**Kick-off: small six-axis industrial arm**

Our customer supplies machine builders, who fit a small six-axis jointed arm into their own cells to load machines and to pick parts. It must bolt down and run in places where coolant sprays. We plan 3,000 a year. This is a middle-priced product: cost counts, but a stopped cell costs the user more.

**Needs**
- Payload 8 kg, with its centre of mass up to 130 mm ahead of the tool face or 100 mm off its axis. With the power off, the arm holds this load in any position.
- Reach 727 mm, from the base's upright axis to the wrist centre.
- Return to a taught point within 0.03 mm.
- Travel and speed, counted from lower arm upright and forearm level:

| Axis | Travel, degrees | Degrees/s |
|---|---|---|
| S, base | ±170 | 455 |
| L, shoulder | −65 to 145 | 385 |
| U, elbow | −70 to 190 | 520 |
| R, forearm roll | ±190 | 550 |
| B, wrist bend | ±135 | 550 |
| T, tool turn | ±360 | 1,000 |

- Mass up to 36 kg, so that two people can lift it in.
- Base, with its socket but without the cable's plug, inside 260 x 220 mm. Above the base, the arm is at most 260 mm wide, since it reaches between machine posts.
- Protection IP67.
- The customer's cabinet gives 200 V and 1,000 W on average, and holds the amplifiers. All its lines arrive at one plug on the back of the base.
- Two 4 mm air lines and eight signal wires for the user, from the base to the upper arm.

**What it must fit**
- Floor: four M10 bolts on a 160 mm square.
- Tools: ISO 9409-1-31.5-4-M5 hole pattern, centred in a 20 mm H7 bore.

We are a light-metal foundry and machine shop, and we assemble by hand. We have no furnace to heat-treat castings.

# The design

## What 8 kg asks of six axes

The worst pose for the shoulder is the arm stretched level with the load 130 mm ahead of the tool face. I lay out 345 mm from L to U, 340 mm forward and 40 mm up from U to the wrist centre, and 80 mm on to the tool face. The load then hangs 0.896 m from L: 8 × 9.81 × 0.896 = 70 N m. The arm's own weight adds about 55 N m, an estimate to be checked on the first arm. At B and R the load asks 8 × 9.81 × 0.21 = 16.5 N m, at T 8 × 9.81 × 0.1 = 7.8 N m. S carries no weight, only acceleration.

| Axis | Static need, N m | Rated / peak, N m | Motor, belt teeth, reducer | Motor rpm at full speed |
|---|---|---|---|---|
| S | none | 49 / 202 | 400 W, 22:34, size 32, 50:1 | 5,860 |
| L | 125 | 140 / 281 | 600 W, 20:42, size 32, 50:1 | 6,740 |
| U | 55 | 72 / 127 | 400 W, 22:34, size 25, 50:1 | 6,700 |
| R | 17 | 20 / 44 | 150 W, 24:36, size 17, 50:1 | 6,880 |
| B | 17 | 28 / 44 | 150 W, 24:36, size 17, 50:1 | 6,880 |
| T | 8 | 10 / 16 | 100 W, 26:36, size 17, 30:1 | 6,920 |

The ratings take 78% efficiency, the drag of the seals on the hollow shafts at S and R, and the reducer's own limit where that is lower. A 400 W motor at L would give 1.27 × 42/20 × 50 × 0.78 = 104 N m, too little for 125. All motors may turn at 7,000 rpm.

## Where the drives go

| Choice | Taken | Alternative | Why it loses |
|---|---|---|---|
| L motor | across the arm, beside the axis, with a belt | in line with the reducer | with its face on the reducer's lid it would end 85 + 8 + 161 = 254 mm from the middle plane; the brief allows 130 |
| Reducers | strain wave | planetary with 1 arcminute of play | 807 mm × 0.00029 = 0.23 mm at the tool face |
| Lower arm | fork, held on both sides | one cheek | the harness would have to pass hollow reducers at L and U, or hang outside |
| T motor | in the forearm, with mitre gears at the B axis | on the wrist, behind the T reducer | a 40 mm motor needs 20 mm either side of the middle, and the B output's wall starts at 12; its leads would also flex through 270° |

The L and U motors lie one above the other in the bridge of the fork. Both belts run under the left cover. In the base, the S motor hangs 49 mm beside the axis, which leaves the middle free for the harness.

## Holding the shoulder in soft metal

Our castings stay as cast, so screw heads need area. Ten M6 screws on a 49 mm circle join the L reducer's output to the head. At 11 kN each and a friction of 0.15 they hold 0.15 × 10 × 11,000 × 0.0245 = 404 N m, against a peak of 281.

At the upper end of preload, 16.5 kN, a bare 10 mm head over a 6.6 mm hole would press the aluminium with about 370 MPa. A 3 mm steel ring under the heads spreads this over about 100 mm² a screw, or 165 MPa. That is above the yield strength of A356 as cast, roughly 100 MPa, so whether the seat creeps and loses preload has to be worked out before release; a lower, closer preload may be needed. The B output gets a 1.5 mm ring; it and the bare heads on the castings at S, U and R need the same sum. Dowels only clock the joints; friction carries the torque.

The right cheek turns on a hollow trunnion in a 60 × 78 × 10 mm ball bearing. The bearing slides on, greased, over an O-ring that keeps the ring from creeping. Two jacking threads push the trunnion out for service.

## Pieces at 3,000 a year

| Pieces | Material | Process | What it asks of the shape |
|---|---|---|---|
| Base, head, lower arm, casing, forearm, wrist housing, T housing | aluminium A356 | gravity die casting, milled, painted; sand cores in all but the T housing | draft, and about 1.5 mm of stock on machined faces |
| Five covers | aluminium A380 | pressure die casting, rim milled, painted | 2.5 mm walls, pockets open to the rim |
| Trunnions, bearing carrier, T sleeve, cable tubes, flange ring | aluminium 6061-T6 | turning, drilling | round, with fits in few chuckings |
| Tool flange, T shaft | steel C45 | turning; shaft journal hardened and ground | room for tools behind shoulders |
| Motor, connector, bottom and valve plates | mild steel S235 | laser cutting | flat |
| Two washer rings | structural steel S355 | laser cutting, drilling | flat |
| Gaskets | closed-cell foam, 2 mm | die cutting | flat bands |
| Encoder board | FR4 | circuit board | four layers |

The links are hollow with openings narrower than their rooms, which is why they need sand cores. Pressure casting can't take those cores, but it suits the thin, open covers.

We buy the motors with brakes and absolute encoders, reducers, belts, pulleys, mitre gears, bearings, seals and connectors.

## Fourteen lines through turning joints

Motor and encoder leads, two air tubes, the signal cable and an earth lead rise through a 25.5 mm tube in the S reducer. The earth lead ends in the head. The others leave the shoulder through the right trunnion's 50 mm bore and run up under the right cover; those for the upper arm enter the elbow the same way. A bush, two saddles and a coupler holder grip the harness between its twisting lengths.

Only the B and T leads go on through R. They pass a 15 mm tube loosely and lie coiled in the forearm's neck. From coupler to motor, each has about 600 mm or more to take the 190° of roll. No lead crosses B or T. A battery on the encoder board keeps the turn counts.

## Keeping coolant out

Lip seals close the turning joints, a face seal closes S, and O-rings close the pilots. Foam under covers and plates is squeezed from 2 to 1.3 mm. A metal boss at each screw sets that gap, so a hard-driven screw can't crush the foam. Liquid gasket closes the two faces of the T housing.

## Order of assembly

1. Press dowels, bearings and seals on the bench.
2. Join the S reducer to the head and set both on the base. Fit the S motor and belt from below.
3. Lower the fork over the shoulder. The reducer enters from the left, the output screws and trunnion from the right.
4. Build wrist and forearm on the bench, join them to the casing, and set this upper arm in the fork. The U reducer and trunnion go in as at the shoulder.
5. Fit the remaining motors. Slots in their plates set belt tension.
6. Draw in the harness, grease the mitre gears and close the covers.

Each belt lies behind one cover or plate; for the one under the base, the arm must be unbolted from the floor. At S and R the motor must come out before the belt can be changed, and the lines through the hollow shaft must be parted at one end, since the belt runs round them. With its belt off, a joint is parted from its brake and the arm can fall, so L and U are locked first. The lower arm is set upright and the forearm level, and the right cover comes off too. In the right cheek, below each axis, a short screw closes a threaded hole; an M5 x 60 screw takes its place and enters a blind hole in the end of the shoulder or elbow. At L it bears at most 125 / 0.05 = 2,500 N, about 200 MPa in its 12.7 mm² core, and at U 55 / 0.048 = 1,150 N. Bending across the 1 mm gap beside the cheek isn't in these sums; it must be added, and the screws' strength class set, before anyone relies on them. Two such screws come with the arm. The right cover can't close over them, so they won't be forgotten; the short ones go back with fresh thread lock. At R, B and T the tool must come off first. Encoders parted from the battery lose their turn counts, and their axes must be set again. For a new battery, the encoder board comes out on the connector plate, and a spare battery pack keeps the counts meanwhile.

## Check against the brief

| Target | Verdict |
|---|---|
| 8 kg, 130 mm ahead or 100 mm aside | met for static load at U, R, B and T by calculation; open at L, the closest at 125 of 140 N m, until the arm's own weight, estimated at 55 N m, is summed from the model: it may reach 70. The mean torque of a moving cycle is still to be calculated |
| Hold with power off | met: brakes give 200 N m at L, 98 at U, 36 at R and B, 13 at T |
| Reach 727 mm | met: 40 + 345 + √(340² + 40²) = 727 |
| 0.03 mm return | to be tested |
| Travel | met; stops at S, L and U stand 1° beyond it |
| Speed | met for each axis alone, at 6,920 of 7,000 rpm or less; missed by about 1% at T while B turns, see below |
| 36 kg | met: 32 kg |
| Base 260 x 220 mm | met: about 232 x 195 |
| Arm width 260 mm | met: 232 mm over the covers |
| IP67 | to be tested |
| 200 V, 1,000 W average | voltage met; average to be tested, since the motors' ratings add up to 1,800 W |
| One plug, user's lines | met; the user's lines have their own inlets and end on top of the casing |
| Floor and tool patterns | met: four 12 mm holes for M10 on a 160 mm square; four M5 on a 31.5 mm circle round a 20 mm H7 bore |
| 3,000 a year at a middle price | not costed; parts and assembly must be priced before release |
| Few stopped cells | not shown; the lives of reducers, belts, seals and moving leads are to be calculated or tested for the customer's cycle |

## What I accept, and what stays open

- The 6 mm B belt is at its limit: 66 N at the peak, about 67 allowed. A wider one would thicken the forearm, but has to be drawn unless this one can be shown to last with almost no margin for shocks.
- Turning B also turns T, and the controller must make up for it. With both at full speed in the adverse direction, the T motor would need 7,050 rpm, so T must slow by about 1%. That misses the brief. A motor pulley with 27 teeth in place of 26 would need 5,092 × 36/27 = 6,790 rpm and still give 10 N m; it isn't in the model yet.
- The stops have no buffers and won't take a run at full speed. R, B and T have no stops and rely on the controller. After a control fault the arm could break through a stop and hit someone, so those at S, L and U must catch it at full speed with 8 kg. That need is missed: their buffers, pins and lugs have to be worked out, and may need more room beyond the travel; S has only 20° there, of which pin and lug fill 18, so its lug must move along with the pin before it holds.
- The main socket is tight only with the cable's hood latched.
- The tool face is flat. A tool that centres on an outer spigot won't fit.

I have yet to draw the stops that catch the arm at full speed; the model that follows is without them. I won't release it until they are in.

design.py (build123d, millimetres) builds the pieces and their assembly, and ends with product, the parts list, where each made piece names the folder of its shop programs. Its other words: bodies: what moves as one, the first standing still; joins: how the copies of a body hold; joints: a tree, each at 0 in the pose drawn; couples: gears, screws, belts and cables; cables: drawn only; order: each copy with the way it comes from, and how far; show: about six seconds of the product at work; stands: false if it is held, hung or bolted down; mounted: what a wall, door or bench holds; yearly: how many are made in a year; spec: the ratings, loads, sizes and flows of such a product; drives: what moves each axis; tools: tool points with their payload; tolerances: datums, sizes and fits that matter, by piece. Part 1 of 4:

FILE: design.py
"""Each link is drawn in a frame of its own, as it stands at home: x forward, y to the robot's left, z up."""
import math
from functools import cache
from typing import NamedTuple

from build123d import *


# ---------------------------------------------------------------- axes
L_HEIGHT, L_AHEAD = 330, 40
LOWER_LENGTH = 345
R_ABOVE, FORE_LENGTH = 40, 340
FLANGE_OUT = 80
POSE = {"S": -54, "L": -21.5, "U": -10.5, "R": -22, "B": -72, "T": 0}
RANGE = {"S": (-170, 170), "L": (-65, 145), "U": (-70, 190), "R": (-190, 190), "B": (-135, 135), "T": (-360, 360)}
SPEED = {"S": 455, "L": 385, "U": 520, "R": 550, "B": 550, "T": 1000}

# ---------------------------------------------------------------- shop sizes
DRAFT = 1.0
STOCK, RIM_STOCK = 1.5, 0.4  # on gravity castings; on the rims of the covers
LEAD = 0.5
PLAY, PRESS, SEAT_PRESS = 0.03, 0.015, 0.03  # pilots and slip journals; small seats; large bearings in aluminium, which grows away from them
DOWEL_PLAY = 0.1  # the pilot centres a joint, and its dowel only clocks it
DOWEL_PRESS = 0.01  # a dowel's seat is reamed so much under its size
GASKET, SEAL_GAP, GASKET_LAND = 2, 1.3, 4  # self-adhesive closed-cell foam, squeezed by a third
GASKET_STOP = {3: 6, 4: 7}  # a boss round each screw sets the gap
LAND_STOCK = SEAL_GAP + 1
O_GROOVE = {1: (0.8, 1.4), 1.5: (1.2, 2.1), 2: (1.6, 2.7)}  # an O-ring's cord: depth and width of its groove
COVER_WALL = 2.5
DRILL_POINT = 140
PITCH = {3: 0.5, 4: 0.7, 5: 0.8, 6: 1.0, 8: 1.25, 10: 1.5, 12: 1.0}
CLEARANCE = {3: 3.4, 4: 4.5, 5: 5.5, 6: 6.6, 10: 12}
CAP_HEAD = {3: (5.5, 2.5), 4: (7, 3), 5: (8.5, 4), 6: (10, 5), 8: (13, 6), 10: (16, 8)}  # ISO 4762, class 12.9: diameter, key
BUTTON_HEAD = {4: (7.6, 2.2, 2.5), 5: (9.5, 2.75, 3)}  # ISO 7380: diameter, height, key

FORE, LEFT, UP = Vector(1, 0, 0), Vector(0, 1, 0), Vector(0, 0, 1)
AFT, RIGHT, DOWN = -FORE, -LEFT, -UP
ORIGIN = Vector()


# ---------------------------------------------------------------- drawing aids
def lean(depth, angle=DRAFT):
    return depth * math.tan(math.radians(angle))


def polar(radius, angle):
    return radius * math.cos(math.radians(angle)), radius * math.sin(math.radians(angle))


def facing(at, way, across=None):
    """A plane through a point. Its x lies along the link's x, or along y where it looks that way."""
    way = Vector(way).normalized()
    across = across or (LEFT if abs(way.X) > 0.5 and abs(way.Y) < 1e-6 else FORE)
    return Plane(at, x_dir=across - way * across.dot(way), z_dir=way)


def ring(plane, circle, count, start=None):
    start = 180 / count if start is None else start
    return tuple(plane.from_local_coords(polar(circle / 2, start + 360 * k / count)) for k in range(count))


def outline(circles, inset=0):
    """A face whose edge runs anticlockwise round circles (x, y, radius); a negative radius is a hollow curve."""
    arcs = [(Vector(x, y), r - inset) for x, y, r in circles]
    lines = []
    for (a, ra), (b, rb) in zip(arcs, arcs[1:] + arcs[:1]):
        turn = math.atan2((b - a).Y, (b - a).X) - math.acos((ra - rb) / (b - a).length)
        normal = Vector(math.cos(turn), math.sin(turn))
        lines.append((a + normal * ra, b + normal * rb))
    edges = []
    for (p, q), (following, _) in zip(lines, lines[1:] + lines[:1]):
        edges += [Edge.make_line(p, q), Edge.make_tangent_arc(q, q - p, following)]
    return Face(Wire(edges))


def oblong(x0, x1, y0, y1, r):
    return [(x1 - r, y0 + r, r), (x1 - r, y1 - r, r), (x0 + r, y1 - r, r), (x0 + r, y0 + r, r)]


def both_sides(circles):
    """Circles of the upper half, from the front to the back, with their mirror images."""
    return [*circles, *[(x, -y, r) for x, y, r in circles[::-1] if y]]


def side_slab(circles, y0, y1, inset=0, draft=DRAFT):
    """A side outline (x, z) from y0 to y1; it has its size at y1 and grows toward y0 by the draft."""
    ends = ((y0, inset - lean(abs(y1 - y0), draft)), (y1, inset))
    return Solid.make_loft([(Plane.XZ.offset(-y) * outline(circles, i)).outer_wire() for y, i in ends], ruled=True)


def plan_slab(circles, z0, z1, inset=0, draft=DRAFT):
    """A plan outline (x, y) from z0 to z1; it has its size at z0 and shrinks toward z1 by the draft."""
    ends = ((z0, inset), (z1, inset + lean(abs(z1 - z0), draft)))
    return Solid.make_loft([(Pos(0, 0, z) * outline(circles, i)).outer_wire() for z, i in ends], ruled=True)


def turned(profile, plane=Plane.XY):
    """A solid of revolution about the plane's z from corners (diameter, z)."""
    section = Face(Wire.make_polygon([(d / 2, 0, z) for d, z in profile]))
    return Solid.revolve(section, 360, Axis.Z).moved(Location(plane))


def rod(d, z0, z1, plane=Plane.XY, draft=0):
    return turned([(0, z0), (d, z0), (d - 2 * lean(abs(z1 - z0), draft), z1), (0, z1)], plane)


def barrel(d, half, plane):
    """Half a barrel as cast; the chamfer at its end leads it into its fork."""
    end = half + STOCK
    return turned([(0, 0), (d + 2 * lean(half), 0), (d, half - 1), (d - 2 * (1 + STOCK), end), (0, end)], plane)


def cheek_pad(d, face, back, plane):
    """The pad inside a fork's cheek as cast; what is left of its chamfer is the fork's lead-in."""
    return turned([(0, face - STOCK), (d - 2 * (1 + STOCK), face - STOCK), (d, face + 1), (d - 2 * lean(back - face), back), (0, back)], plane)


def block(x0, x1, y0, y1, z0, z1):
    return Solid.make_box(abs(x1 - x0), abs(y1 - y0), abs(z1 - z0), Plane((min(x0, x1), min(y0, y1), min(z0, z1))))


def off_parting(edges):
    return [e for e in edges if abs(e.position_at(0.5).Y) > 0.01]


def farthest(part, way):
    """The edges of the flat face that lies farthest that way."""
    return part.faces().filter_by(GeomType.PLANE).sort_by(Axis(ORIGIN, way))[-1].edges()


# ---------------------------------------------------------------- machined features; "way" points to the tool
class Flat(NamedTuple):
    """A faced area, wide along the plane's x and long along its y; it runs out at both ends of x or, crosswise, of y."""
    name: str
    at: Vector
    way: Vector
    wide: float
    long: float
    high: float = 6
    crosswise: bool = False

    def solids(self):
        return [block(-self.wide / 2, self.wide / 2, -self.long / 2, self.long / 2, 0, self.high).moved(Location(facing(self.at, self.way)))]


class Pocket(NamedTuple):
    """An oblong pocket with round corners; "at" is the middle of its floor."""
    name: str
    at: Vector
    way: Vector
    wide: float
    long: float
    corner: float
    high: float

    def solids(self):
        floor = outline(list(dict.fromkeys(oblong(-self.wide / 2, self.wide / 2, -self.long / 2, self.long / 2, self.corner))))
        return [Solid.extrude(floor, UP * self.high).moved(Location(facing(self.at, self.way)))]


class Seat(NamedTuple):
    """A round recess or bore; "at" is the middle of its floor. A fit is finished with the boring head and has a lead-in at its mouth."""
    name: str
    at: Vector
    way: Vector
    d: float
    deep: float
    cored: float = 0
    fit: bool = False
    through: bool = False
    above: float = 0.2

    def solids(self):
        floor, top = -STOCK - 0.5 if self.through else 0, self.deep + self.above
        mouth = [(self.d, self.deep - LEAD), (self.d + 2 * (LEAD + 0.2), self.deep + 0.2)] if self.fit else [(self.d, top)]
        return [turned([(0, floor), (self.d, floor), *mouth, (0, mouth[-1][1])], facing(self.at, self.way))]


class BackFace(NamedTuple):
    """The far side of a wall, faced through its bore."""
    name: str
    at: Vector
    way: Vector
    d: float
    bore: float
    high: float = 4

    def solids(self):
        return [rod(self.d, -self.high, 0, facing(self.at, self.way))]


class Holes(NamedTuple):
    """Holes of one size: "drill", "ream", "tap" or "spot" (flat-bottomed). "above" is what lies over their mouths."""
    name: str
    points: tuple
    way: Vector
    kind: str
    d: float
    deep: float
    through: bool = True
    above: float = 0
    flat: bool = False  # drilled with a flat drill, where a point would break through
    beyond: float = 0  # how much further the drill goes

    @property
    def drill(self):
        return round(self.d - 0.2, 1) if self.kind == "ream" else round(self.d - (PITCH[self.d] if self.kind == "tap" else 0), 2)

    @property
    def worked(self):
        """How deep the tap, reamer or drill cuts the full size."""
        return self.deep + self.through * (2 * PITCH[self.d] + 0.1 if self.kind == "tap" else 0.6)

    @property
    def drilled(self):
        return self.worked + self.beyond + {"tap": 1.6 * PITCH.get(self.d, 0), "ream": 0.6 if self.flat else 0.8}.get(self.kind, 0)

    @property
    def point(self):
        return 0 if self.kind == "spot" or self.flat else self.drill / 2 / math.tan(math.radians(DRILL_POINT / 2))

    def solids(self):
        pilot = [(self.drill, -self.worked), (self.drill, -self.drilled)] if self.drill < self.d else []
        profile = [(0, self.above), (self.d, self.above), (self.d, -self.worked), *pilot, (0, -self.drilled - self.point)]
        return [turned(profile, facing(p, self.way)) for p in self.points]

    def threads(self):
        return [{"male": False, "d": self.d, "pitch": PITCH[self.d], "from": list(p), "to": list(p - self.way * self.deep)} for p in self.points]


class Screws(NamedTuple):
    """A pattern of screws: the points under their heads, the way to the driver, and what they clamp."""
    name: str
    points: tuple
    way: Vector
    m: int
    length: float
    grip: float
    button: bool = False
    locked: bool = True  # medium thread lock, which also seals a hole that goes through
    washer: float = 0  # a steel ring so thick lies on the points, and the heads on it

    @property
    def piece(self):
        return self.name + ", thread lock" * self.locked

    @property
    def engaged(self):
        return self.length - self.grip - self.washer

    def placed(self, place):
        plane = Plane(place)
        return self._replace(points=tuple(plane.from_local_coords(p) for p in self.points), way=plane.from_local_coords(self.way) - plane.origin)

    def within(self, place):
        return self.placed(place.inverse())

    def tapped(self, wall=None, above=0.2):
        """The tapped holes: through a wall of that thickness, or blind."""
        deep = wall or round(self.engaged + 1.6 * PITCH[self.m] + 0.2, 1)
        return Holes(self.name, tuple(p - self.way * self.grip for p in self.points), self.way, "tap", self.m, deep, bool(wall), above)

    def clear(self, wall=None, from_tip=False, above=0.2):
        """The clearance holes, drilled from the side of the heads or of the tips."""
        wall = wall or self.grip
        points = tuple(p - self.way * wall * from_tip for p in self.points)
        return Holes(self.name, points, -self.way if from_tip else self.way, "drill", CLEARANCE[self.m], wall, True, above)

    def spotted(self, d, high):
        """Spot faces or counterbores for the heads."""
        return Holes(self.name, tuple(p + self.way * high for p in self.points), self.way, "spot", d, high, False)


class Land(NamedTuple):
    """The Flat or Seat under a gasket, which leaves a boss round each screw for the joint to close on."""
    face: Flat | Seat
    screws: Screws
    cutter: float = 16

    @property
    def way(self):
        return self.face.way

    @property
    def boss(self):
        return GASKET_STOP[self.screws.m]

    @property
    def tops(self):
        return self.screws.tapped().points

    def solids(self):
        return [self.face.solids()[0].cut(*[rod(self.boss, -SEAL_GAP - 1, 0, facing(p, self.way)) for p in self.tops])]


class Dowel(NamedTuple):
    """A pin, two diameters long, that clocks a joint. It is pressed half way into one face and stands out along "way"."""
    at: Vector
    way: Vector
    d: int

    def placed(self, place):
        plane = Plane(place)
        return self._replace(at=plane.from_local_coords(self.at), way=plane.from_local_coords(self.way) - plane.origin)

    def seat(self, wall=None):
        """The hole that it is pressed into. Through a thin wall only the drill goes on, and leaves a step that keeps the pin."""
        return Holes("dowel", (self.at,), self.way, "ream", self.d - DOWEL_PRESS, self.d, False, 0.2, beyond=wall - self.d if wall else 0)

    def through_seat(self, wall):
        """The same, reamed through from the far side."""
        return self.socket(wall)._replace(points=(self.at - self.way * wall,), d=self.d - DOWEL_PRESS)

    def socket(self, wall=None):
        """Its hole in the other piece: through a wall of that thickness, or blind."""
        return Holes("dowel", (self.at,), -self.way, "ream", self.d + DOWEL_PLAY, wall or self.d + 1, bool(wall), 0.2)

    def shallow_socket(self):
        """A blind hole with a flat floor, which leaves a thin wall watertight."""
        return self.socket()._replace(deep=self.d + 0.3, flat=True)


class Groove(NamedTuple):
    """An O-ring's groove in a turned pilot or journal, with its middle at z."""
    pilot: float
    cord: float
    z: float

    @property
    def floor(self):
        return self.pilot - 2 * O_GROOVE[self.cord][0]

    @property
    def ends(self):
        return self.z - O_GROOVE[self.cord][1] / 2, self.z + O_GROOVE[self.cord][1] / 2

    def solids(self):
        low, high = self.ends
        return [turned([(self.floor, low), (self.pilot + 1, low), (self.pilot + 1, high), (self.floor, high)])]


def machine(*features):
    """Takes machined features off the part that is being built."""
    for feature in features:
        add(feature.solids(), mode=Mode.SUBTRACT)


# ---------------------------------------------------------------- bought drive parts
class Motor(NamedTuple):
    watts: int
    torque: float
    square: float
    length: float
    pilot: float
    circle: float
    flange: float
    shaft: float
    reach: float
    magnets: tuple
    screw: int
    grams: int


# Flanges, pilots and shaft diameters are the standard ones. The shaft ends and the two small motors' bodies are shortened for the robot
TOP_RPM = 7000
MOTOR_600 = Motor(600, 1.91, 60, 161, 50, 70, 7, 14, 25, (30, 72), 5, 2200)
MOTOR_400 = Motor(400, 1.27, 60, 126, 50, 70, 7, 14, 25, (30, 48), 5, 1700)
MOTOR_150 = Motor(150, 0.48, 40, 88, 30, 46, 5, 8, 14, (20, 38), 4, 680)
MOTOR_100 = Motor(100, 0.32, 40, 78, 30, 46, 5, 8, 14, (20, 26), 4, 550)


class Plate(NamedTuple):
    """A motor plate: x runs along the belt, and the slots set its tension."""
    motor: Motor
    thick: float
    span: float
    pitch: float
    ear: float
    travel: float
    length: float


BIG_PLATE = Plate(MOTOR_400, 5, 74, 16, 6, 4, 12)
SMALL_PLATE = Plate(MOTOR_100, 5, 55, 0, 6, 4, 12)


class Pulley(NamedTuple):
    teeth: int
    pitch: int
    belt: int  # the width of its belt
    bore: float
    flanged: bool = False

    @property
    def tip(self):
        return round(self.teeth * self.pitch / math.pi - {5: 1.14, 3: 0.76}[self.pitch], 2)

    @property
    def width(self):
        return self.belt + 1 + 2 * self.flanged

    @property
    def set_screw(self):
        return {5: (4, 6), 3: (3, 4)}[self.pitch]


# A 15 mm HTD 5M belt may be pulled with 268 N; the peak of L pulls 216 N, and that of S with its seals 217 N.
BELT_BACK = {5: 1.7, 3: 1.2}  # by HTD pitch
SHAFT_FLAT = {8: 3.5, 14: 6, 25: 11.5, 38: 18}
KEY = {8: (2, 4.8), 14: (5, 9), 25: (4, 13.7), 38: (6, 21)}  # shaft: width of its key, and its top from the axis; the hollow shafts have low keys


class Pin(NamedTuple):
    """A dowel's place on a reducer. Without sizes of its own it lies on the circle of the screws."""
    angle: float
    circle: float = 0
    d: int = 0


class Reducer(NamedTuple):
    """A strain wave unit about its own z; z = 0 is the face on which its housing seats."""
    size: int
    ratio: int
    rated: float  # the highest mean torque of its size and ratio
    peak: float  # the highest repeated torque
    grams: int
    flange: tuple  # diameter, thickness
    body: tuple  # diameter, length
    output: tuple  # diameter, z of its face
    shaft: tuple  # diameter, z of its end
    fixing: Screws
    driving: Screws
    pins: tuple  # the dowels at the housing and at the output
    lid: tuple = ()  # diameter, and z of its top
    pilot: tuple = ()  # hollow units: diameter and length at the housing, then at the output
    hollow: float = 0
    drag: float = 0  # of the seals on a hollow shaft, N m at the input

    @property
    def dowels(self):
        """A housing's flange and a hollow unit's output rest on the anvil and take their dowels. A cup's output can't, so its dowel is pressed into the piece that it drives."""
        out = UP if self.output[1] > 0 else DOWN
        faces = ((self.fixing, 0, DOWN), (self.driving, self.output[1], out if self.hollow else -out))
        return [Dowel(Vector(*polar(pin.circle / 2 or radius_of(screws), pin.angle), z), way, pin.d or screws.m) for (screws, z, way), pin in zip(faces, self.pins)]


def screw_ring(name, z, way, circle, count, m, length, grip, start=None, skip=(), washer=0):
    return Screws(name, tuple(p for k, p in enumerate(ring(Plane.XY.offset(z), circle, count, start)) if k not in skip), way, m, length, grip, washer=washer)


def radius_of(screws):
    return round(math.hypot(screws.points[0].X, screws.points[0].Y), 2)


# S and R are catalogue hollow-shaft units. L, U, B and T are catalogue gear sets in housings for the robot, with the circular spline cut into the housing.
# L, U and T have a cross roller behind the cup; B has none, and the wrist runs on two ball bearings
CUPS = {17: (44, 26.5, 45, 6.5), 25: (64, 34, 66, 10), 32: (82, 42, 86, 14)}  # a gear set's flexspline: diameter, length, the bore that clears it, width of its teeth
S_GEAR = Reducer(32, 50, 140, 281, 4300, (142, 16), (115, 23.5), (142, 40), (38, -34),
                 screw_ring("S deck screw", -10, DOWN, 102, 8, 5, 20, 10, 30), screw_ring("S output screw", 24, DOWN, 131, 8, 5, 25, 16), (Pin(187.5), Pin(0)), pilot=(92, 8, 85, 5), hollow=30, drag=0.7)
# Two places among the L gear's screws stay free, where the strands of its belt pass. Dowels with sizes of their own stand 1.5 diameters or more from the bore beside them.
L_GEAR = Reducer(32, 50, 140, 281, 2300, (110, 7), (92, 48), (72, -51), (14, 25),
                 screw_ring("L gear screw", 7, UP, 101, 14, 5, 16, 7, skip=(8, 11)), screw_ring("L output screw", -60, DOWN, 49, 12, 6, 25, 9, 0, (0, 9), washer=3),
                 (Pin(0, 102, 3), Pin(0, 56)), (90, 8))
U_GEAR = Reducer(25, 50, 72, 127, 1300, (91, 8), (74, 33), (56, -36), (14, 28),
                 screw_ring("U gear screw", 8, UP, 83, 8, 4, 16, 8), screw_ring("U output screw", -43, DOWN, 44, 12, 5, 16, 7, 0, (0,)), (Pin(0), Pin(0, 46, 4)), (74, 15))
R_GEAR = Reducer(17, 50, 34, 44, 900, (80, 14), (64, 13.5), (80, 28), (25, -20),
                 screw_ring("R gear screw", -6, DOWN, 54, 8, 3, 12, 6), screw_ring("R output screw", 14, DOWN, 72.5, 8, 3, 20, 14), (Pin(0), Pin(0)), pilot=(45, 5, 45, 4), hollow=19, drag=0.2)
# Three places among the B gear's output screws stay free, for its dowel and the second mitre gear.
B_GEAR = Reducer(17, 50, 34, 44, 330, (64, 3.5), (52, 17), (34, -19.5), (8, 15.5),
                 screw_ring("B gear screw", 3.5, UP, 58, 8, 3, 8, 3.5), screw_ring("B output screw", -23.5, DOWN, 27, 11, 4, 12, 4, 0, (0, 1, 10), washer=1.5), (Pin(0), Pin(0, 28, 3)), (51, 8))
T_GEAR = Reducer(17, 30, 12, 16, 480, (64, 6), (50, 28), (48, 11), (8, -51),
                 screw_ring("T gear screw", 7.5, UP, 56, 4, 3, 35, 26.5), screw_ring("Tool flange screw", 14.5, UP, 42, 8, 3, 8, 3.5), (Pin(90), Pin(270)))
T_NOSE, T_RECESS = (24, -36), (25, 3)  # the bearing sleeve of the T unit's input shaft; the recess in its output

# Bearings and lip seals: bore, diameter, width. Each outer ring is pressed in on the bench.
# Its inner ring slides on, greased, over an O-ring in the journal that keeps it from creeping; for service the journal is drawn out of it
ARM_BEARING, ARM_SEAL = (60, 78, 10), (65, 80, 8)  # 6812
B_BEARING, B_SEAL = (50, 62, 6), (52, 62, 5)  # 6710
B_JOURNAL_GROOVE = Groove(B_BEARING[0], 1, B_BEARING[2] / 2 - B_GEAR.body[1])
WRIST_BEARING, WRIST_SEAL, WRIST_SHIM = (30, 42, 7), (35, 42, 4), (30.1, 33, 0.5)  # 6806; the shim is chosen to take up the wrist's end play
SHAFT_BEARING, SHAFT_SEAL = (8, 19, 6), (8, 16, 5)  # 698; here the inner rings are pressed and the outer ones slide
MITRE_SHIM = (8.1, 11, 0.3)  # chosen to set the backlash
MITRE_TEETH, MITRE_MODULE, MITRE_FACE, MITRE_BACK, MITRE_HUB = 20, 1, 4.2, 21, 16


class Drive(NamedTuple):
    """A belt drive in its link's frame: the reducer's seat, and the middle of the motor's flange."""
    gear: Reducer
    seat: Location
    motor: Motor
    plate: Plate
    flange: Vector
    way: Vector
    driver: Pulley
    driven: Pulley
    belt_at: float  # from the motor's flange to the belt's middle

    @property
    def span(self):
        """From the motor's axis to the driven pulley's."""
        gap = self.seat.position - self.flange
        return gap - self.way * gap.dot(self.way)

    def mount(self, along=None):
        return Location(Plane(self.flange, x_dir=along or self.span, z_dir=self.way))


def plate_screws(name, plate, mount, from_behind=False):
    """The screws that hold a motor plate to its casting."""
    xs = (-plate.pitch / 2, plate.pitch / 2) if plate.pitch else (0,)
    points = tuple(Vector(x, side * plate.span / 2, 0 if from_behind else plate.thick) for x in xs for side in (1, -1))
    return Screws(name, points, DOWN if from_behind else UP, 4, plate.length, plate.thick).placed(mount)


def motor_screws(name, plate):
    """The screws through a motor's flange into its plate."""
    motor = plate.motor
    count = 4 if motor.square == 60 else 2
    return screw_ring(name, -motor.flange, DOWN, motor.circle, count, motor.screw, motor.flange + plate.thick, motor.flange, 45)


# ---------------------------------------------------------------- base
BASE_TOP, BASE_D, BASE_WALL = 199, 160, 5
BASE_WAIST, BASE_FLARE = 188, 14.5
FLANK, FLANK_LEAN = 96, 4.4
FOOT_SQUARE, FOOT_FROM, FOOT_HIGH, FOOT_CORNER = 194, 46, 13, 15
BOLT_SQUARE, FOOT_DOWELS = 160, ((65, 85, 6), (-65, 85, 10))  # x, y, diameter
NOTCH, NOTCH_CORNER = (58.5, 63.5), 13
RELIEF_WIDE, RELIEF_HIGH = 80, 6
DATUM_WIDE, DATUM_HIGH = 56, 18
FRAME_FACE, FRAME_LEAN, FRAME_WIDE, FRAME_TOP = -99, 3, 124, 160
STOP_REACH, STOP_WIDE = 93, 12
HOME_PIN = (-86, 4)  # x and diameter of the holes that a pin lines up at the home of S
DECK, DECK_THICK, GEAR_ROOM = 184, 10, 144
S_SEAL = (146, 155, 4)  # a face seal whose lip runs under the head: bore, diameter, depth of its seat
LIP_FACE, LIP_THICK, LIP_BORE, LIP_RECESS, LIP_EAR = 10, 5.5, 168, 186, 14  # the lip and its ears stay 1.5 under the S motor, which slides over them
PANEL_Z, PANEL_WIDE, PANEL_HIGH, PANEL_THICK = 83, 102, 128, 4
PANEL_WINDOW = oblong(12 - PANEL_WIDE / 2, PANEL_WIDE / 2 - 12, 12 - PANEL_HIGH / 2, PANEL_HIGH / 2 - 12, 9)
BOTTOM_D, BOTTOM_THICK, BOTTOM_CIRCLE = 184, 3, 168
PLUG_ANGLE, PLUG_Z = 20, 187

S_DRIVE = Drive(S_GEAR, Pos(0, 0, DECK), MOTOR_400, BIG_PLATE, Vector(49, 0, 143), UP, Pulley(22, 5, 15, 14), Pulley(34, 5, 15, 38, True), 16)
S_MOUNT = S_DRIVE.mount()
S_PLATE_SCREWS = plate_screws("S plate screw", BIG_PLATE, S_MOUNT, from_behind=True)
S_LEDGE = S_DRIVE.flange.Z + BIG_PLATE.thick
PANEL_WAY = Vector(-polar(1, FRAME_LEAN)[0], 0, polar(1, FRAME_LEAN)[1])
PANEL_FACE = Plane((FRAME_FACE, 0, PANEL_Z), x_dir=RIGHT, z_dir=PANEL_WAY)
PANEL = Location(PANEL_FACE.offset(SEAL_GAP))
PANEL_SCREWS = Screws("Connector plate screw", tuple(Vector(side * (PANEL_WIDE / 2 - 6), row * (PANEL_HIGH / 2 - 6), PANEL_THICK) for side in (1, -1) for row in (-1, 0, 1)),
                      UP, 4, 12, PANEL_THICK)
BOTTOM = Pos(0, 0, LIP_FACE - SEAL_GAP - BOTTOM_THICK)
BOTTOM_SCREWS = Screws("Bottom plate screw", ring(Plane.XY, BOTTOM_CIRCLE, 6, 0), DOWN, 4, 10, BOTTOM_THICK, button=True)
# The foot bolts are M10 x 35; the 20 mm that lie in the floor plate of the cell are left off
FOOT_BOLTS = Screws("Foot bolt", ring(Plane.XY.offset(FOOT_HIGH + 2), BOLT_SQUARE * math.sqrt(2), 4), UP, 10, FOOT_HIGH + 2, FOOT_HIGH + 2, locked=False)
GREASE_PIPE = (4, 2, 19)  # from behind the plug into the S gear's port: diameter, bore, length
GREASE_PLUG = Screws("Grease plug", (Vector(*polar(BASE_D / 2 - 0.5, PLUG_ANGLE), PLUG_Z),), Vector(*polar(1, PLUG_ANGLE)), 5, 5, 0, button=True)

BASE_CUTS = [
    Flat("feet", ORIGIN, DOWN, 220, 200),
    Flat("relief between the feet", Vector(0, 0, RELIEF_HIGH), DOWN, RELIEF_WIDE, 200, RELIEF_HIGH, True),
    Flat("relief between the feet", Vector(0, 0, RELIEF_HIGH), DOWN, 220, RELIEF_WIDE, RELIEF_HIGH),
    Land(Seat("recess for the bottom plate", Vector(0, 0, LIP_FACE), DOWN, LIP_RECESS, LIP_FACE, BOTTOM_CIRCLE - LIP_EAR), BOTTOM_SCREWS.placed(BOTTOM), 5),
    BOTTOM_SCREWS.placed(BOTTOM).tapped(LIP_THICK + SEAL_GAP),
    FOOT_BOLTS.clear(from_tip=True)._replace(deep=FOOT_HIGH + 1),
    *[Holes("foot dowel", (Vector(x, y, 0),), DOWN, "ream", d, FOOT_HIGH + 1, above=0.2) for x, y, d in FOOT_DOWELS],
    S_GEAR.fixing.placed(S_DRIVE.seat).spotted(11, 3),
    *[Pocket("ledge for the motor plate", Vector(S_DRIVE.flange.X, side * BIG_PLATE.span / 2, S_LEDGE), DOWN, BIG_PLATE.pitch + 11, 11, 5.2, 2) for side in (1, -1)],
    S_PLATE_SCREWS.tapped(),
    Flat("top", Vector(0, 0, BASE_TOP), UP, 200, 170),
    Holes("home pin", (Vector(HOME_PIN[0], 0, BASE_TOP),), UP, "ream", HOME_PIN[1], 8, False, 0.2),
    Seat("seat of the S seal", Vector(0, 0, BASE_TOP - S_SEAL[2]), UP, S_SEAL[1], S_SEAL[2], GEAR_ROOM - 2 * STOCK),
    Seat("seat of the S gear", Vector(0, 0, DECK), UP, GEAR_ROOM, BASE_TOP - DECK, S_GEAR.pilot[0] - 2 * STOCK),
    Seat("pilot of the S gear", Vector(0, 0, DECK - DECK_THICK), UP, S_GEAR.pilot[0], DECK_THICK, S_GEAR.pilot[0] - 2 * STOCK, True, True),
    S_GEAR.fixing.placed(S_DRIVE.seat).clear(from_tip=True), S_GEAR.dowels[0].placed(S_DRIVE.seat).socket(),
    Holes("foot bolt", tuple(p - UP * 0.8 for p in FOOT_BOLTS.points), UP, "spot", 23, 1.2, False),
    Land(Flat("connector frame", PANEL_FACE.origin, PANEL_WAY, 130, 190), PANEL_SCREWS.placed(PANEL)),
    PANEL_SCREWS.placed(PANEL).tapped(7 + SEAL_GAP),
    GREASE_PLUG.spotted(11, 4), GREASE_PLUG.tapped(7.5),
]


def base_form(wall=0):
    """The flaring body with four flat flanks, scooped at the corners for the bolts, and the connector frame."""
    top, radius = BASE_TOP + STOCK, BASE_D / 2 - wall
    with BuildPart() as form:
        with BuildSketch(Plane.XZ) as section:
            Polygon((0, -STOCK), (radius + lean(BASE_WAIST + STOCK, BASE_FLARE), -STOCK), (radius + lean(top - BASE_WAIST), BASE_WAIST), (radius, top), (0, top), align=None)
            fillet(section.vertices().sort_by(Axis.Y)[2], 60)
        revolve(axis=Axis.Z)
        add(plan_slab(oblong(-FLANK, FLANK, -FLANK, FLANK, 24), -STOCK, top, wall, FLANK_LEAN), mode=Mode.INTERSECT)
        with GridLocations(2 * NOTCH[0] + 90, 2 * NOTCH[1] + 90, 2, 2):
            add(plan_slab(oblong(-45, 45, -45, 45, NOTCH_CORNER), -2 * STOCK, top, -wall, -DRAFT), mode=Mode.SUBTRACT)
        add(connector_frame(wall))
    return form.part


def connector_frame(wall):
    """The raised frame on the back, with its rounded shoulder."""
    with BuildPart() as frame:
        add(plan_slab(oblong(FRAME_FACE - LAND_STOCK - lean(PANEL_Z + STOCK, FRAME_LEAN), -10, -FRAME_WIDE / 2, FRAME_WIDE / 2, 17), -STOCK, BASE_TOP, wall, FRAME_LEAN))
        if wall:
            split(bisect_by=PANEL_FACE.offset(-7), keep=Keep.BOTTOM)
        with BuildSketch(Plane.XZ):
            Polygon((FRAME_FACE - 30, FRAME_TOP - 18 - wall), (FRAME_FACE + 80, FRAME_TOP + 48 - wall), (FRAME_FACE + 80, 240), (FRAME_FACE - 30, 240), align=None)
        extrude(amount=FRAME_WIDE, both=True, mode=Mode.SUBTRACT)
        if not wall:
            fillet(frame.edges(Select.NEW), 5)
        add(block(-55 + wall, 0, -100, 100, -10, 240), mode=Mode.SUBTRACT)
    return frame.part


@cache
def base_skin():
    half = FOOT_SQUARE / 2
    with BuildPart() as skin:
        add(base_form())
        with PolarLocations(0, 4):
            add(plan_slab(oblong(FOOT_FROM, half, FOOT_FROM, half, FOOT_CORNER), -STOCK, FOOT_HIGH + 1, draft=2))
        with PolarLocations(0, 3, start_angle=-90, angular_range=270):
            add(plan_slab(oblong(half - 12, half + 0.5, -DATUM_WIDE / 2, DATUM_WIDE / 2, 3), -STOCK, DATUM_HIGH, draft=2))
        add(plan_slab(oblong(-STOP_REACH - 1, -70, -STOP_WIDE / 2 - 1, STOP_WIDE / 2 + 1, 4), FRAME_TOP - 6, BASE_TOP + STOCK, draft=1.5))
        add(rod(GEAR_ROOM - 2 * STOCK, BASE_TOP + STOCK, DECK + STOCK, draft=3), mode=Mode.SUBTRACT)
    return skin.part


@cache
def base_core():
    """The room for the S motor, with two rails for its plate"""
    under = DECK - DECK_THICK - STOCK
    pads = [(S_DRIVE.flange.X + side * BIG_PLATE.pitch / 2, 0, 5) for side in (-1, 1)]
    with BuildPart() as core:
        add(base_form(BASE_WALL))
        add(block(-150, 150, -150, 150, LIP_FACE + LIP_THICK, under), mode=Mode.INTERSECT)
        add(Solid.extrude(Plane(PANEL).offset(-12) * outline(PANEL_WINDOW), AFT * 20) & connector_frame(0))
        add(rod(LIP_BORE, -20, LIP_FACE + LIP_THICK))
        add([rod(LIP_EAR, 0, LIP_FACE + LIP_THICK, Plane((p.X, p.Y, 0))) for p in BOTTOM_SCREWS.points], mode=Mode.SUBTRACT)
        add(rod(LIP_RECESS - 2 * STOCK, LIP_FACE - LAND_STOCK, -20, draft=2))
        with PolarLocations(0, 2, angular_range=180):
            add(block(-120, 120, STOCK - RELIEF_WIDE / 2, RELIEF_WIDE / 2 - STOCK, -10, RELIEF_HIGH - STOCK))
        add(rod(S_GEAR.pilot[0] - 2 * STOCK, under, DECK + 12, draft=1))
        with Locations(*[(0, side * BIG_PLATE.span / 2) for side in (1, -1)]):
            add(plan_slab(oblong(pads[0][0] - 5.5, 100, -5.5, 5.5, 5), S_LEDGE + 2, under, draft=-DRAFT), mode=Mode.SUBTRACT)
            add(plan_slab(pads, S_LEDGE - STOCK, S_LEDGE + 3, draft=0), mode=Mode.SUBTRACT)
    return core.part


def make_base():
    with BuildPart() as base:
        add(base_skin())
        add(base_core(), mode=Mode.SUBTRACT)
        machine(*BASE_CUTS)
    return base.part


# ---------------------------------------------------------------- S head
HEAD_FOOT, HEAD_WALL = BASE_TOP + 1, 5
NECK_HALF, SHELF = 48, 256
HUMP_FROM, HUMP_RADIUS = 272, 105
SHOULDER_D, SHOULDER_HALF = 119, 73.5
PAD_Z, PAD_FACE, PAD_PITCH, PAD_RADIUS = 237, 83, 24, 10
LUG_REACH, LUG_TOP, STOP_RADIUS = 100, 226, 90
MARK_REACH, MARK_TOP = 94, 207
L_LUG = (-42, -8, 308, 325.5, 71)  # meets the rear L stop pin: x from, to, z from, to, y of its end
L_FRONT_LUG = (43, 57, 254, 278, -63)  # meets the front L stop pin
HEAD_FLOOR = 11
BEARING_IN = ARM_SEAL[2] + 1  # the support bearings lie this far inside their barrels, behind their seals
SEAT_BOSS, SEAT_SHOULDER = ARM_SEAL[1] + 10, 3  # the boss round a support bearing, and the shoulder that it is pressed against
CHEEK_LOW, CHEEK_HIGH, CHEEK_SEAT = 75, 72, 10  # inner faces of the lower arm's cheeks, and their thickness at the seats
CHEEK_PAD = 0.5  # a faced pad stands so far out of each

L_AXIS = Vector(L_AHEAD, 0, L_HEIGHT)
L_OUTPUT = Location(facing(L_AXIS + LEFT * (CHEEK_LOW + CHEEK_SEAT), LEFT))
HEAD_SEAT = DECK + S_GEAR.output[1]
STOP_PIN = Screws("S stop pin", (Vector(STOP_RADIUS, 0, HEAD_FOOT),), DOWN, 10, 12, 0)  # meets the base's lug at 171 either way
HEAD_EARTH = Vector(0, -radius_of(L_GEAR.driving), L_GEAR.driving.points[0].Z)  # the head's earth lug takes the top place among the L output screws
HUMP_SCREWS = [Screws("Head blanking screw", tuple(Vector(x, side * 24, z) for side in (1, -1)), way, 4, 6, 0, button=True)
               for x, z, way in ((-74.5, 262, AFT), (12, 380.5, UP))]  # each head lies on a spot face that is sunk all round
HUMP_BOSS = (14, 11, 10)  # a boss inside the wall takes each one's blind thread: diameter, length, taper


def barrel_cuts(axis, half, gear, place, bore):
    """What the L and U barrels have alike: the gear's output on the left, the support bearing and its seal on the right"""
    face = place.position.Y + gear.output[1]
    driving = gear.driving.placed(place)
    seat = half - BEARING_IN - ARM_BEARING[2]
    heads = 2 * radius_of(gear.driving) + CAP_HEAD[driving.m][0]
    return [
        Flat("left end of the barrel", axis + LEFT * half, LEFT, 124, 124),
        Seat("room for the gear", axis + LEFT * (face + 2), LEFT, gear.body[0] + 4, half - face - 2, bore - 2 * STOCK),
        Seat("pilot of the gear's output", axis + LEFT * face, LEFT, gear.output[0], 2, bore - 2 * STOCK, True),
        Seat("bore of the wall", axis + LEFT * (face - driving.grip), LEFT, bore, driving.grip, bore - 2 * STOCK, True, True),
        BackFace("face for the output screws", axis + LEFT * (face - driving.grip), LEFT, heads + 1, bore),
        driving.clear(from_tip=True), gear.dowels[1].placed(place).seat(),
        Flat("right end of the barrel", axis + RIGHT * half, RIGHT, 124, 124),
        Seat("seat of the seal", axis + RIGHT * (half - ARM_SEAL[2]), RIGHT, ARM_SEAL[1], ARM_SEAL[2], ARM_BEARING[1] - 6, True),
        Seat("seat of the support bearing", axis + RIGHT * seat, RIGHT, ARM_BEARING[1] - SEAT_PRESS, half - ARM_SEAL[2] - seat, ARM_BEARING[1] - 6, True),
    ]


def barrel_core(axis, d, half, gear, place, bore, wall):
    face = place.position.Y + gear.output[1]
    inner, floor = face - gear.driving.grip - STOCK, -half + BEARING_IN + ARM_BEARING[2]
    room, mouth, seat, boss, right = d - 2 * wall, gear.body[0] + 1, ARM_BEARING[1] - 2 * STOCK, SEAT_BOSS, floor + SEAT_SHOULDER
    round_boss = [(boss, right), (boss + 1, 6 - half), (room - 2, 6 - half)] if room > boss + 12 else [(room - 12, right)]
    return turned([(0, -half - 16), (seat - 1, -half - 16), (seat, -half - STOCK), (seat, floor - STOCK), (seat - 3, floor - STOCK), (seat - 3, right), *round_boss, (room, right + 6), (room, inner - 4), (room - 8, inner),
                   (bore - 2 * STOCK, inner), (bore - 2 * STOCK, face + 2 + STOCK), (mouth, face + 2 + STOCK), (mouth, half + STOCK), (mouth - 1, half + 16), (0, half + 16)], facing(axis, LEFT))


L_WALL_BORE, U_WALL_BORE = 38, 34
LOCK_RADII, LOCK_M, LOCK_DEEP, LOCK_BOSS = (50, 48), 5, 11, 14  # the locks of L and U, below their axes


def lock_hole(end, radius):
    """The blind hole in a barrel's right end that takes the locking screw of its joint at 0 degrees."""
    return Holes("lock hole", (end + DOWN * radius,), RIGHT, "drill", CLEARANCE[LOCK_M], LOCK_DEEP, False, 0.2)


L_LOCK = lock_hole(L_AXIS + RIGHT * SHOULDER_HALF, LOCK_RADII[0])
HEAD_CUTS = [
    Flat("underside", Vector(0, 0, HEAD_FOOT), DOWN, 210, 170),
    Seat("seat of the S gear's output", Vector(0, 0, HEAD_SEAT), DOWN, S_GEAR.output[0] + 4, HEAD_SEAT - HEAD_FOOT, S_GEAR.pilot[2] - 2 * STOCK),
    Seat("pilot of the S gear's output", Vector(0, 0, HEAD_SEAT + HEAD_FLOOR), DOWN, S_GEAR.pilot[2], HEAD_FLOOR, S_GEAR.pilot[2] - 2 * STOCK, True, True),
    S_GEAR.driving.placed(S_DRIVE.seat).tapped(HEAD_FLOOR), S_GEAR.dowels[1].placed(S_DRIVE.seat).socket(),
    STOP_PIN.tapped(),
    Holes("home pin", (Vector(HOME_PIN[0], 0, HEAD_FOOT),), DOWN, "ream", HOME_PIN[1], MARK_TOP - HEAD_FOOT + 0.5, above=0.2),
    *barrel_cuts(L_AXIS, SHOULDER_HALF, L_GEAR, L_OUTPUT, L_WALL_BORE), L_LOCK,
    Holes("earth screw", (Plane(L_OUTPUT).from_local_coords(HEAD_EARTH + UP * L_GEAR.driving.grip),), LEFT, "tap", 4, L_GEAR.driving.grip, above=0.2),
    *[Holes("equipment pad", tuple(Vector(x, 0, PAD_Z) + way * PAD_FACE for x in (-PAD_PITCH / 2, PAD_PITCH / 2)), way, "tap", 4, 7, False, 0.2) for way in (LEFT, RIGHT)],
    *[cut for screws in HUMP_SCREWS for cut in (screws.spotted(9, 6), screws.tapped())],
]


def neck_form(wall=0):
    """The left half of the drum, the neck between the shelves and the hump behind the barrel."""
    radius, hinge = BASE_D / 2 - wall, HUMP_RADIUS - BASE_D / 2
    with BuildPart() as neck:
        add(rod(2 * radius, HEAD_FOOT - 6, HUMP_FROM))
        with BuildSketch(Plane.XY.offset(HUMP_FROM)):
            Circle(radius)
            Rectangle(200, 200, align=(Align.MAX, Align.CENTER), mode=Mode.INTERSECT)
        revolve(axis=Axis((hinge, 0, HUMP_FROM), LEFT), revolution_arc=100)
        add(rod(2 * radius, HUMP_FROM, L_HEIGHT + 10) & block(0, 100, -100, 100, 0, 400))
        add(block(-20, 50, 0, NECK_HALF + 1, HUMP_FROM, L_HEIGHT + 10) & rod(2 * radius - 30, HUMP_FROM, L_HEIGHT + 10))
        split(bisect_by=Plane.XZ, keep=Keep.BOTTOM)
        with BuildSketch(Plane.YZ) as shelf:
            Polygon((NECK_HALF - wall, SHELF - wall), (100, SHELF - wall - 4), (100, 400), (NECK_HALF - wall, 400), align=None)
            fillet(shelf.vertices().sort_by_distance((0, 0, 0))[0], 7 + wall)
        extrude(amount=120, both=True, mode=Mode.SUBTRACT)
        if not wall:
            fillet([e for e in off_parting(neck.edges(Select.NEW)) if e.geom_type != GeomType.LINE or e.center().X > 50], 5)
    return neck.part


@cache
def head_skin():
    with BuildPart() as skin:
        add(neck_form())
        add(barrel(SHOULDER_D, SHOULDER_HALF, facing(L_AXIS, LEFT)))
        fillet(off_parting(skin.edges(Select.NEW)), 6)
        add(side_slab([(PAD_PITCH / 2 - 2, PAD_Z, PAD_RADIUS), (2 - PAD_PITCH / 2, PAD_Z, PAD_RADIUS)], 74, PAD_FACE, draft=12))
        add(side_slab(oblong(*L_LUG[:4], 4), NECK_HALF - 10, L_LUG[4]))
        add(head_lug([(LUG_REACH - 11, 0, 11), (60, 4, 22), (60, -4, 22)], LUG_TOP))
        add(head_lug([(5 - MARK_REACH, 0, 5), (-62, -10, 14), (-62, 10, 14)], MARK_TOP))
        add(side_slab(oblong(-130, 130, HEAD_FOOT - 1, 420, 5), 0, PAD_FACE + 2), mode=Mode.INTERSECT)
        mirror(about=Plane.XZ)
        add(side_slab(oblong(*L_FRONT_LUG[:4], 3), 8 - NECK_HALF, L_FRONT_LUG[4]))
    return skin.part


def head_lug(circles, top):
    return plan_slab(circles, HEAD_FOOT - 6, top + 2, draft=0) & side_slab(oblong(-130, LUG_REACH - 0.5, 150, top, 20), 0, 30, draft=2)


@cache
def head_core():
    with BuildPart() as core:
        add(neck_form(HEAD_WALL))
        mirror(about=Plane.XZ)
        add(block(-100, 100, -100, 100, 0, HEAD_SEAT + HEAD_FLOOR), mode=Mode.SUBTRACT)
        add([block(-PAD_PITCH / 2 - 6, PAD_PITCH / 2 + 6, side * (PAD_FACE - 12), side * 90, 0, PAD_Z + 6) for side in (1, -1)], mode=Mode.SUBTRACT)
        mouth, bore = S_GEAR.output[0] + 1, S_GEAR.pilot[2] - 2 * STOCK
        add(turned([(0, HEAD_FOOT - 20), (mouth - 4, HEAD_FOOT - 20), (mouth, HEAD_FOOT - 4), (mouth, HEAD_SEAT - STOCK), (bore, HEAD_SEAT - STOCK), (bore, HEAD_SEAT + HEAD_FLOOR + 2), (0, HEAD_SEAT + HEAD_FLOOR + 2)]))
        add(rod(SHOULDER_D - 2, L_OUTPUT.position.Y + L_GEAR.driving.points[0].Z - STOCK, SHOULDER_HALF, facing(L_AXIS, LEFT)), mode=Mode.SUBTRACT)
        add(barrel_core(L_AXIS, SHOULDER_D, SHOULDER_HALF, L_GEAR, L_OUTPUT, L_WALL_BORE, HEAD_WALL))
        add(rod(LOCK_BOSS, 2, -LOCK_DEEP - 5, facing(L_LOCK.points[0], RIGHT)), mode=Mode.SUBTRACT)
        add([rod(HUMP_BOSS[0], 2, -HUMP_BOSS[1], facing(p, screws.way), HUMP_BOSS[2]) for screws in HUMP_SCREWS for p in screws.points], mode=Mode.SUBTRACT)
    return core.part


def make_head():
    with BuildPart() as head:
        add(head_skin())
        add(head_core(), mode=Mode.SUBTRACT)
        machine(*HEAD_CUTS)
    return head.part

# ---------------------------------------------------------------- lower arm; its origin is on the L axis
LOWER_WALL, LOWER_SEAM, LOWER_DOME, LOWER_DOME_RADIUS = 4.5, 94, 20.5, 35
LOWER_OUTLINE = [(0, 0, 60), (209, 156, -200), (209, 200, -200), (0, LOWER_LENGTH, 53), (148, 214, 240), (148, 116, 240)]
BRIDGE_LOW, BRIDGE_HIGH = 96, 232
UPPER_WINDOW = [(-153, 201, 40), (-66, BRIDGE_HIGH - 30, -30), (-23, BRIDGE_HIGH - 38, -38), (73, 194, 40), (73, 420, 40), (-153, 420, 40)]
LOWER_WINDOW = [(85, 150, 30), (-22, BRIDGE_LOW + 40, -40), (-64, BRIDGE_LOW + 30, -30), (-145, 137, 30), (-145, -70, 30), (85, -70, 30)]
UPPER_WINDOW_BLEND, LOWER_WINDOW_BLEND, UPPER_EDGE, LOWER_EDGE = 32, 20, 16, 9
LOWER_COVER_SPOTS = [(25, 300, -25), (1, 164, 0), (30, 53, 30), (-61, 9, 203), (-84, 164, 180), (-51, 338, 157)]  # x, z, way to the rim
LOWER_COVER_SEAT = 4
# The L pins meet the head's lugs at -66 and 146, and the U pin meets the casing's at -71 and 191.
STOP_PINS = {"L": (Vector(18, -64, 69), Vector(-28, -73, 69)), "U": (Vector(17, -69, 281),)}
ARM_STOPS = [Screws(f"{axis} stop pin", points, LEFT, 8, 12, 0) for axis, points in STOP_PINS.items()]
STOP_BOSSES, STOP_BOSS, STOP_THICK = [p for points in STOP_PINS.values() for p in points], 16, 16
MOTORS_X, L_MOTOR_Z, U_MOTOR_Z = -42, 133, 196
TIES, TIE_FOOT = ((-32, 87, 103), (-31, 260, 73)), 87.5  # saddles for the harness in the right cheek: x, z, its way; y of their bosses

U_AXIS, LOWER_MIDDLE = Vector(0, 0, LOWER_LENGTH), Vector(-17, 0, 169)
LEDGE = CHEEK_LOW + CHEEK_SEAT
L_DRIVE = Drive(L_GEAR, Location(facing(LEFT * LEDGE, LEFT)), MOTOR_600, BIG_PLATE, Vector(MOTORS_X, LEDGE, L_MOTOR_Z), LEFT, Pulley(20, 5, 15, 14, True), Pulley(42, 5, 15, 14), 17)
U_DRIVE = Drive(U_GEAR, Location(facing(U_AXIS + LEFT * (CHEEK_HIGH + CHEEK_SEAT), LEFT)), MOTOR_400, BIG_PLATE, Vector(MOTORS_X, LEDGE, U_MOTOR_Z), LEFT,
                Pulley(22, 5, 9, 14, True), Pulley(34, 5, 9, 14), 18)
L_MOUNT, U_MOUNT = L_DRIVE.mount(DOWN), U_DRIVE.mount(UP)
L_PLATE_SCREWS, U_PLATE_SCREWS = plate_screws("L plate screw", BIG_PLATE, L_MOUNT), plate_screws("U plate screw", BIG_PLATE, U_MOUNT)
TRUNNION_FLANGE, TRUNNION_PILOT, TRUNNION_BORE = (86, 4), 68, 50
TRUNNION_SCREWS = screw_ring("Trunnion screw", TRUNNION_FLANGE[1], UP, 77, 6, 4, 12, TRUNNION_FLANGE[1], 15)
TRUNNIONS = [Location(facing(axis + RIGHT * (cheek + CHEEK_SEAT), RIGHT)) for axis, cheek in ((ORIGIN, CHEEK_LOW), (U_AXIS, CHEEK_HIGH))]
LOWER_COVER_SCREWS = [Screws("Lower arm cover screw", tuple(Vector(x, 0, z) + way * (LOWER_SEAM + SEAL_GAP + LOWER_COVER_SEAT) for x, z, _ in LOWER_COVER_SPOTS),
                             way, 4, 12, LOWER_COVER_SEAT + SEAL_GAP, locked=False) for way in (LEFT, RIGHT)]
TIE_SCREWS = Screws("Saddle screw", tuple(Vector(x, -TIE_FOOT - 1.8, z) for x, z, _ in TIES), RIGHT, 4, 8, 1.8)
# These close the lock holes in the right cheek. To lock L or U for service, an M5 x 60 screw takes their place
LOCK_SCREWS = Screws("Lock hole screw", tuple(place.position + DOWN * radius for place, radius in zip(TRUNNIONS, LOCK_RADII)), RIGHT, LOCK_M, 8, 0)
CHEEK_RADIUS = {z: r for x, z, r in LOWER_OUTLINE if not x}
CHEEK_BORES = [("L gear", L_DRIVE.seat, L_GEAR.flange[0], L_GEAR.body[0], L_GEAR.fixing), ("U gear", U_DRIVE.seat, U_GEAR.flange[0], U_GEAR.body[0], U_GEAR.fixing),
               *[("trunnion", place, TRUNNION_FLANGE[0], TRUNNION_PILOT, TRUNNION_SCREWS) for place in TRUNNIONS]]


def cheek_cuts(name, place, flange, bore, screws):
    at, way = place.position, Plane(place).z_dir
    return [Seat(f"seat of the {name}", at, way, flange + 1.5, LOWER_SEAM - abs(at.Y), bore - 2 * STOCK),
            Seat(f"pilot of the {name}", at - way * CHEEK_SEAT, way, bore, CHEEK_SEAT, bore - 2 * STOCK, True, True),
            BackFace(f"pad inside the cheek, at the {name}", at - way * (CHEEK_SEAT + CHEEK_PAD), way, 2 * CHEEK_RADIUS[at.Z] - 1, bore),
            screws.placed(place).tapped(CHEEK_SEAT + CHEEK_PAD)]


LOWER_CUTS = [
    *[Flat("face for the cover", LOWER_MIDDLE + way * LOWER_SEAM, way, 170, 470, crosswise=True) for way in (LEFT, RIGHT)],
    *[cut for bore in CHEEK_BORES for cut in cheek_cuts(*bore)],
    *[drive.gear.dowels[0].placed(drive.seat).socket() for drive in (L_DRIVE, U_DRIVE)],
    *[Pocket("ledge for a motor plate", Vector(MOTORS_X + side * (BIG_PLATE.span / 2 - 1), LEDGE, z), LEFT, 17, BIG_PLATE.pitch + 21, 5.5, LOWER_SEAM - LEDGE + 0.2) for z in (L_MOTOR_Z, U_MOTOR_Z) for side in (1, -1)],
    L_PLATE_SCREWS.tapped(), U_PLATE_SCREWS.tapped(),
    *[screws.tapped() for screws in LOWER_COVER_SCREWS],
    *[Holes(pin.name, tuple(p + RIGHT * STOP_THICK for p in pin.points), RIGHT, "tap", pin.m, STOP_THICK, above=5) for pin in ARM_STOPS],
    TIE_SCREWS.tapped(),
    LOCK_SCREWS.spotted(10, 2), LOCK_SCREWS.tapped(CHEEK_SEAT + CHEEK_PAD),
]


def window_form(circles, half, blend, wall):
    with BuildPart() as window:
        add(side_slab(circles, -1, half + wall, -wall, 0))
        fillet(farthest(window.part, LEFT), blend + wall)
    return window.part


def lower_form(wall=0):
    """The left half of the curved fork; with a wall, of the room in it."""
    beyond = 15 * bool(wall)
    with BuildPart() as form:
        add(side_slab(LOWER_OUTLINE, 0, LOWER_SEAM + STOCK + beyond, wall + lean(beyond)))
        for circles, half, blend, edge in ((UPPER_WINDOW, CHEEK_HIGH, UPPER_WINDOW_BLEND, UPPER_EDGE), (LOWER_WINDOW, CHEEK_LOW, LOWER_WINDOW_BLEND, LOWER_EDGE)):
            add(window_form(circles, half, blend, wall), mode=Mode.SUBTRACT)
            fillet(off_parting(form.edges(Select.NEW)), edge - wall)
    return form.part


@cache
def lower_skin():
    with BuildPart() as skin:
        add(lower_form())
        for (z, r), cheek in zip(CHEEK_RADIUS.items(), (CHEEK_LOW, CHEEK_HIGH)):
            add(cheek_pad(2 * r - 1, cheek - CHEEK_PAD, cheek + 18, facing(UP * z, LEFT)))
        mirror(about=Plane.XZ)
        add([rod(STOP_BOSS, 0, 13, facing(p, RIGHT), -5) for p in STOP_BOSSES])
    return skin.part


@cache
def lower_core():
    """The trays under both covers and the tunnel for the L and U motors"""
    end = LOWER_SEAM + STOCK
    with BuildPart() as core:
        add(lower_form(LOWER_WALL))
        add([rod(13, LOWER_SEAM - 19, end, facing((x, 0, z), LEFT)) for x, z, _ in LOWER_COVER_SPOTS], mode=Mode.SUBTRACT)
        mirror(about=Plane.XZ)
        add([side_slab(oblong(x - 15, x + 15, z - 14, z + 14, 5), LEDGE - 12, LEDGE + STOCK, draft=0)
             for z in (L_MOTOR_Z, U_MOTOR_Z) for x in (MOTORS_X - BIG_PLATE.span / 2 - 9.5, MOTORS_X + BIG_PLATE.span / 2 + 9.5)], mode=Mode.SUBTRACT)
        add([rod(STOP_BOSS, 0, STOP_THICK, facing(p, RIGHT)) for p in STOP_BOSSES], mode=Mode.SUBTRACT)
        add([rod(11, CHEEK_HIGH - 3, TIE_FOOT, facing((x, 0, z), RIGHT)) for x, z, _ in TIES], mode=Mode.SUBTRACT)
        add([rod(LOCK_BOSS, -CHEEK_SEAT, STOCK, facing(p, RIGHT)) for p in LOCK_SCREWS.points], mode=Mode.SUBTRACT)
        for _, place, flange, bore, _ in CHEEK_BORES:
            add(rod(flange + 1, -CHEEK_SEAT, STOCK, Plane(place)), mode=Mode.SUBTRACT)
            add(rod(bore - 2 * STOCK, -CHEEK_SEAT - 4, STOCK + 1, Plane(place)))
    return core.part


def make_lower_arm():
    with BuildPart() as arm:
        add(lower_skin())
        add(lower_core(), mode=Mode.SUBTRACT)
        machine(*LOWER_CUTS)
    return arm.part


def screw_nook(at, way, toward, d, high):
    """The room for a cover screw's head, open to the cover's rim."""
    return plan_slab([(0, 0, d / 2), (20, 0, d / 2 + 2)], 0, high, draft=-2).moved(Location(facing(at, way, toward)))


def lower_dome(wall=0):
    """The left cover's crown; with a wall, the room under it."""
    foot, radius = LOWER_SEAM + SEAL_GAP, LOWER_DOME_RADIUS
    bulge = radius - math.sqrt(radius ** 2 - (radius - LOWER_DOME) ** 2)
    with BuildPart() as dome:
        add(side_slab(LOWER_OUTLINE, foot - 20, foot + LOWER_DOME - wall, wall - bulge, 0))
        fillet(farthest(dome.part, LEFT), radius - wall)
        split(bisect_by=Plane.XZ.offset(RIM_STOCK - LOWER_SEAM), keep=Keep.BOTTOM)
    return dome.part


@cache
def lower_cover_forms():
    """The outside and the inside of the left cover as cast."""
    screws = LOWER_COVER_SCREWS[0]
    spots = [(p, Vector(polar(1, turn)[0], 0, polar(1, turn)[1])) for p, (_, _, turn) in zip(screws.points, LOWER_COVER_SPOTS)]
    with BuildPart() as outside:
        add(lower_dome())
        add([screw_nook(p, LEFT, toward, 9, 25) for p, toward in spots], mode=Mode.SUBTRACT)
        machine(screws.clear())
    with BuildPart() as inside:
        add(lower_dome(COVER_WALL))
        add([cover_boss(p, LEFT, toward, 9, LOWER_COVER_SEAT) for p, toward in spots], mode=Mode.SUBTRACT)
    return outside.part, inside.part


def cover_boss(at, way, toward, d, seat):
    """The wall round a screw's nook, inside the cover."""
    return screw_nook(at - way * (seat + SEAL_GAP + 1), way, toward, d + 2 * COVER_WALL, 30)


LOWER_RIMS = [Land(Flat("rim", LOWER_MIDDLE + s.way * (LOWER_SEAM + SEAL_GAP), -s.way, 170, 470, 2, True), s) for s in LOWER_COVER_SCREWS]


def make_left_cover():
    outside, inside = lower_cover_forms()
    with BuildPart() as cover:
        add(outside)
        add(inside, mode=Mode.SUBTRACT)
        machine(LOWER_RIMS[0])
    return cover.part


def make_right_cover():
    with BuildPart() as cover:
        add(make_left_cover())
        mirror(about=Plane.XZ, mode=Mode.REPLACE)
    return cover.part


# ---------------------------------------------------------------- casing; its origin is on the U axis
CASING_WALL, CASING_HALF, CASING_LEAN, CASING_TOP, CASING_EDGE = 4.5, 57.5, 2.5, 94, 16
ELBOW_D, ELBOW_HALF = 106, 70.5
CASING_OUTLINE = [(-10, -22, 18), (26, 20, 22), (22, CASING_TOP - 24, 24), (-70, CASING_TOP - 18, 18), (-117, 14, 18), (-56, -38, 18)]
NECK_D, NOSE_END, NOSE_FLARE = 94, 69, (106, 46)
BACK_CORNER, BACK_SLOPE = Vector(-102, 0, -20), 25.5
BACK_OUTLINE, BACK_DRAFT, BACK_SEAT = [(41, 16, 16), (36, 108.5, 16), (-36, 108.5, 16), (-41, 16, 16)], 8, 4
BACK_CROWN = [(94.5, -19.3, 40), (78, -178.7, 200), (-25, -11, 8), (-25, -40, 8)]
BACK_SPOTS = [(47, 11, -90), (-47, 11, -90), (42.5, 113.5, 90), (-42.5, 113.5, 90)]  # across, up the slope, way to the rim
EYE_BOSS, EYE_D, EYE_TOP = (18, 40), 20, 98
PORTS_X, PORTS_Y, PORTS_TOP = -28, (30, 14, -20), 95  # two air outlets and the user's socket
U_LUG = (46, 68, 2, 18, -67)  # meets the U stop pin: x from, to, z from, to, y of its end
U_TOP_LUG = (2, 16, 48, 74, -67)  # meets it at the other end
U_MARK = (-58, -48, -23, -13, 66)  # carries the home mark of U
R_SEAT_X, R_MOTOR_X = 55, 29.5

R_AXIS = Vector(0, 0, R_ABOVE)
U_OUTPUT = Location(facing(LEFT * (CHEEK_HIGH + CHEEK_SEAT), LEFT))
R_DRIVE = Drive(R_GEAR, Location(facing(R_AXIS + FORE * R_SEAT_X, FORE)), MOTOR_150, SMALL_PLATE, Vector(R_MOTOR_X, 0, 0), FORE, Pulley(24, 3, 9, 8), Pulley(36, 3, 9, 25, True), 10.8)
R_MOUNT = R_DRIVE.mount()
R_PLATE_SCREWS = plate_screws("R plate screw", SMALL_PLATE, R_MOUNT, from_behind=True)
BACK_WAY = Vector(-polar(1, BACK_SLOPE)[0], 0, polar(1, BACK_SLOPE)[1])
BACK_FACE = Plane(BACK_CORNER, x_dir=RIGHT, z_dir=BACK_WAY)
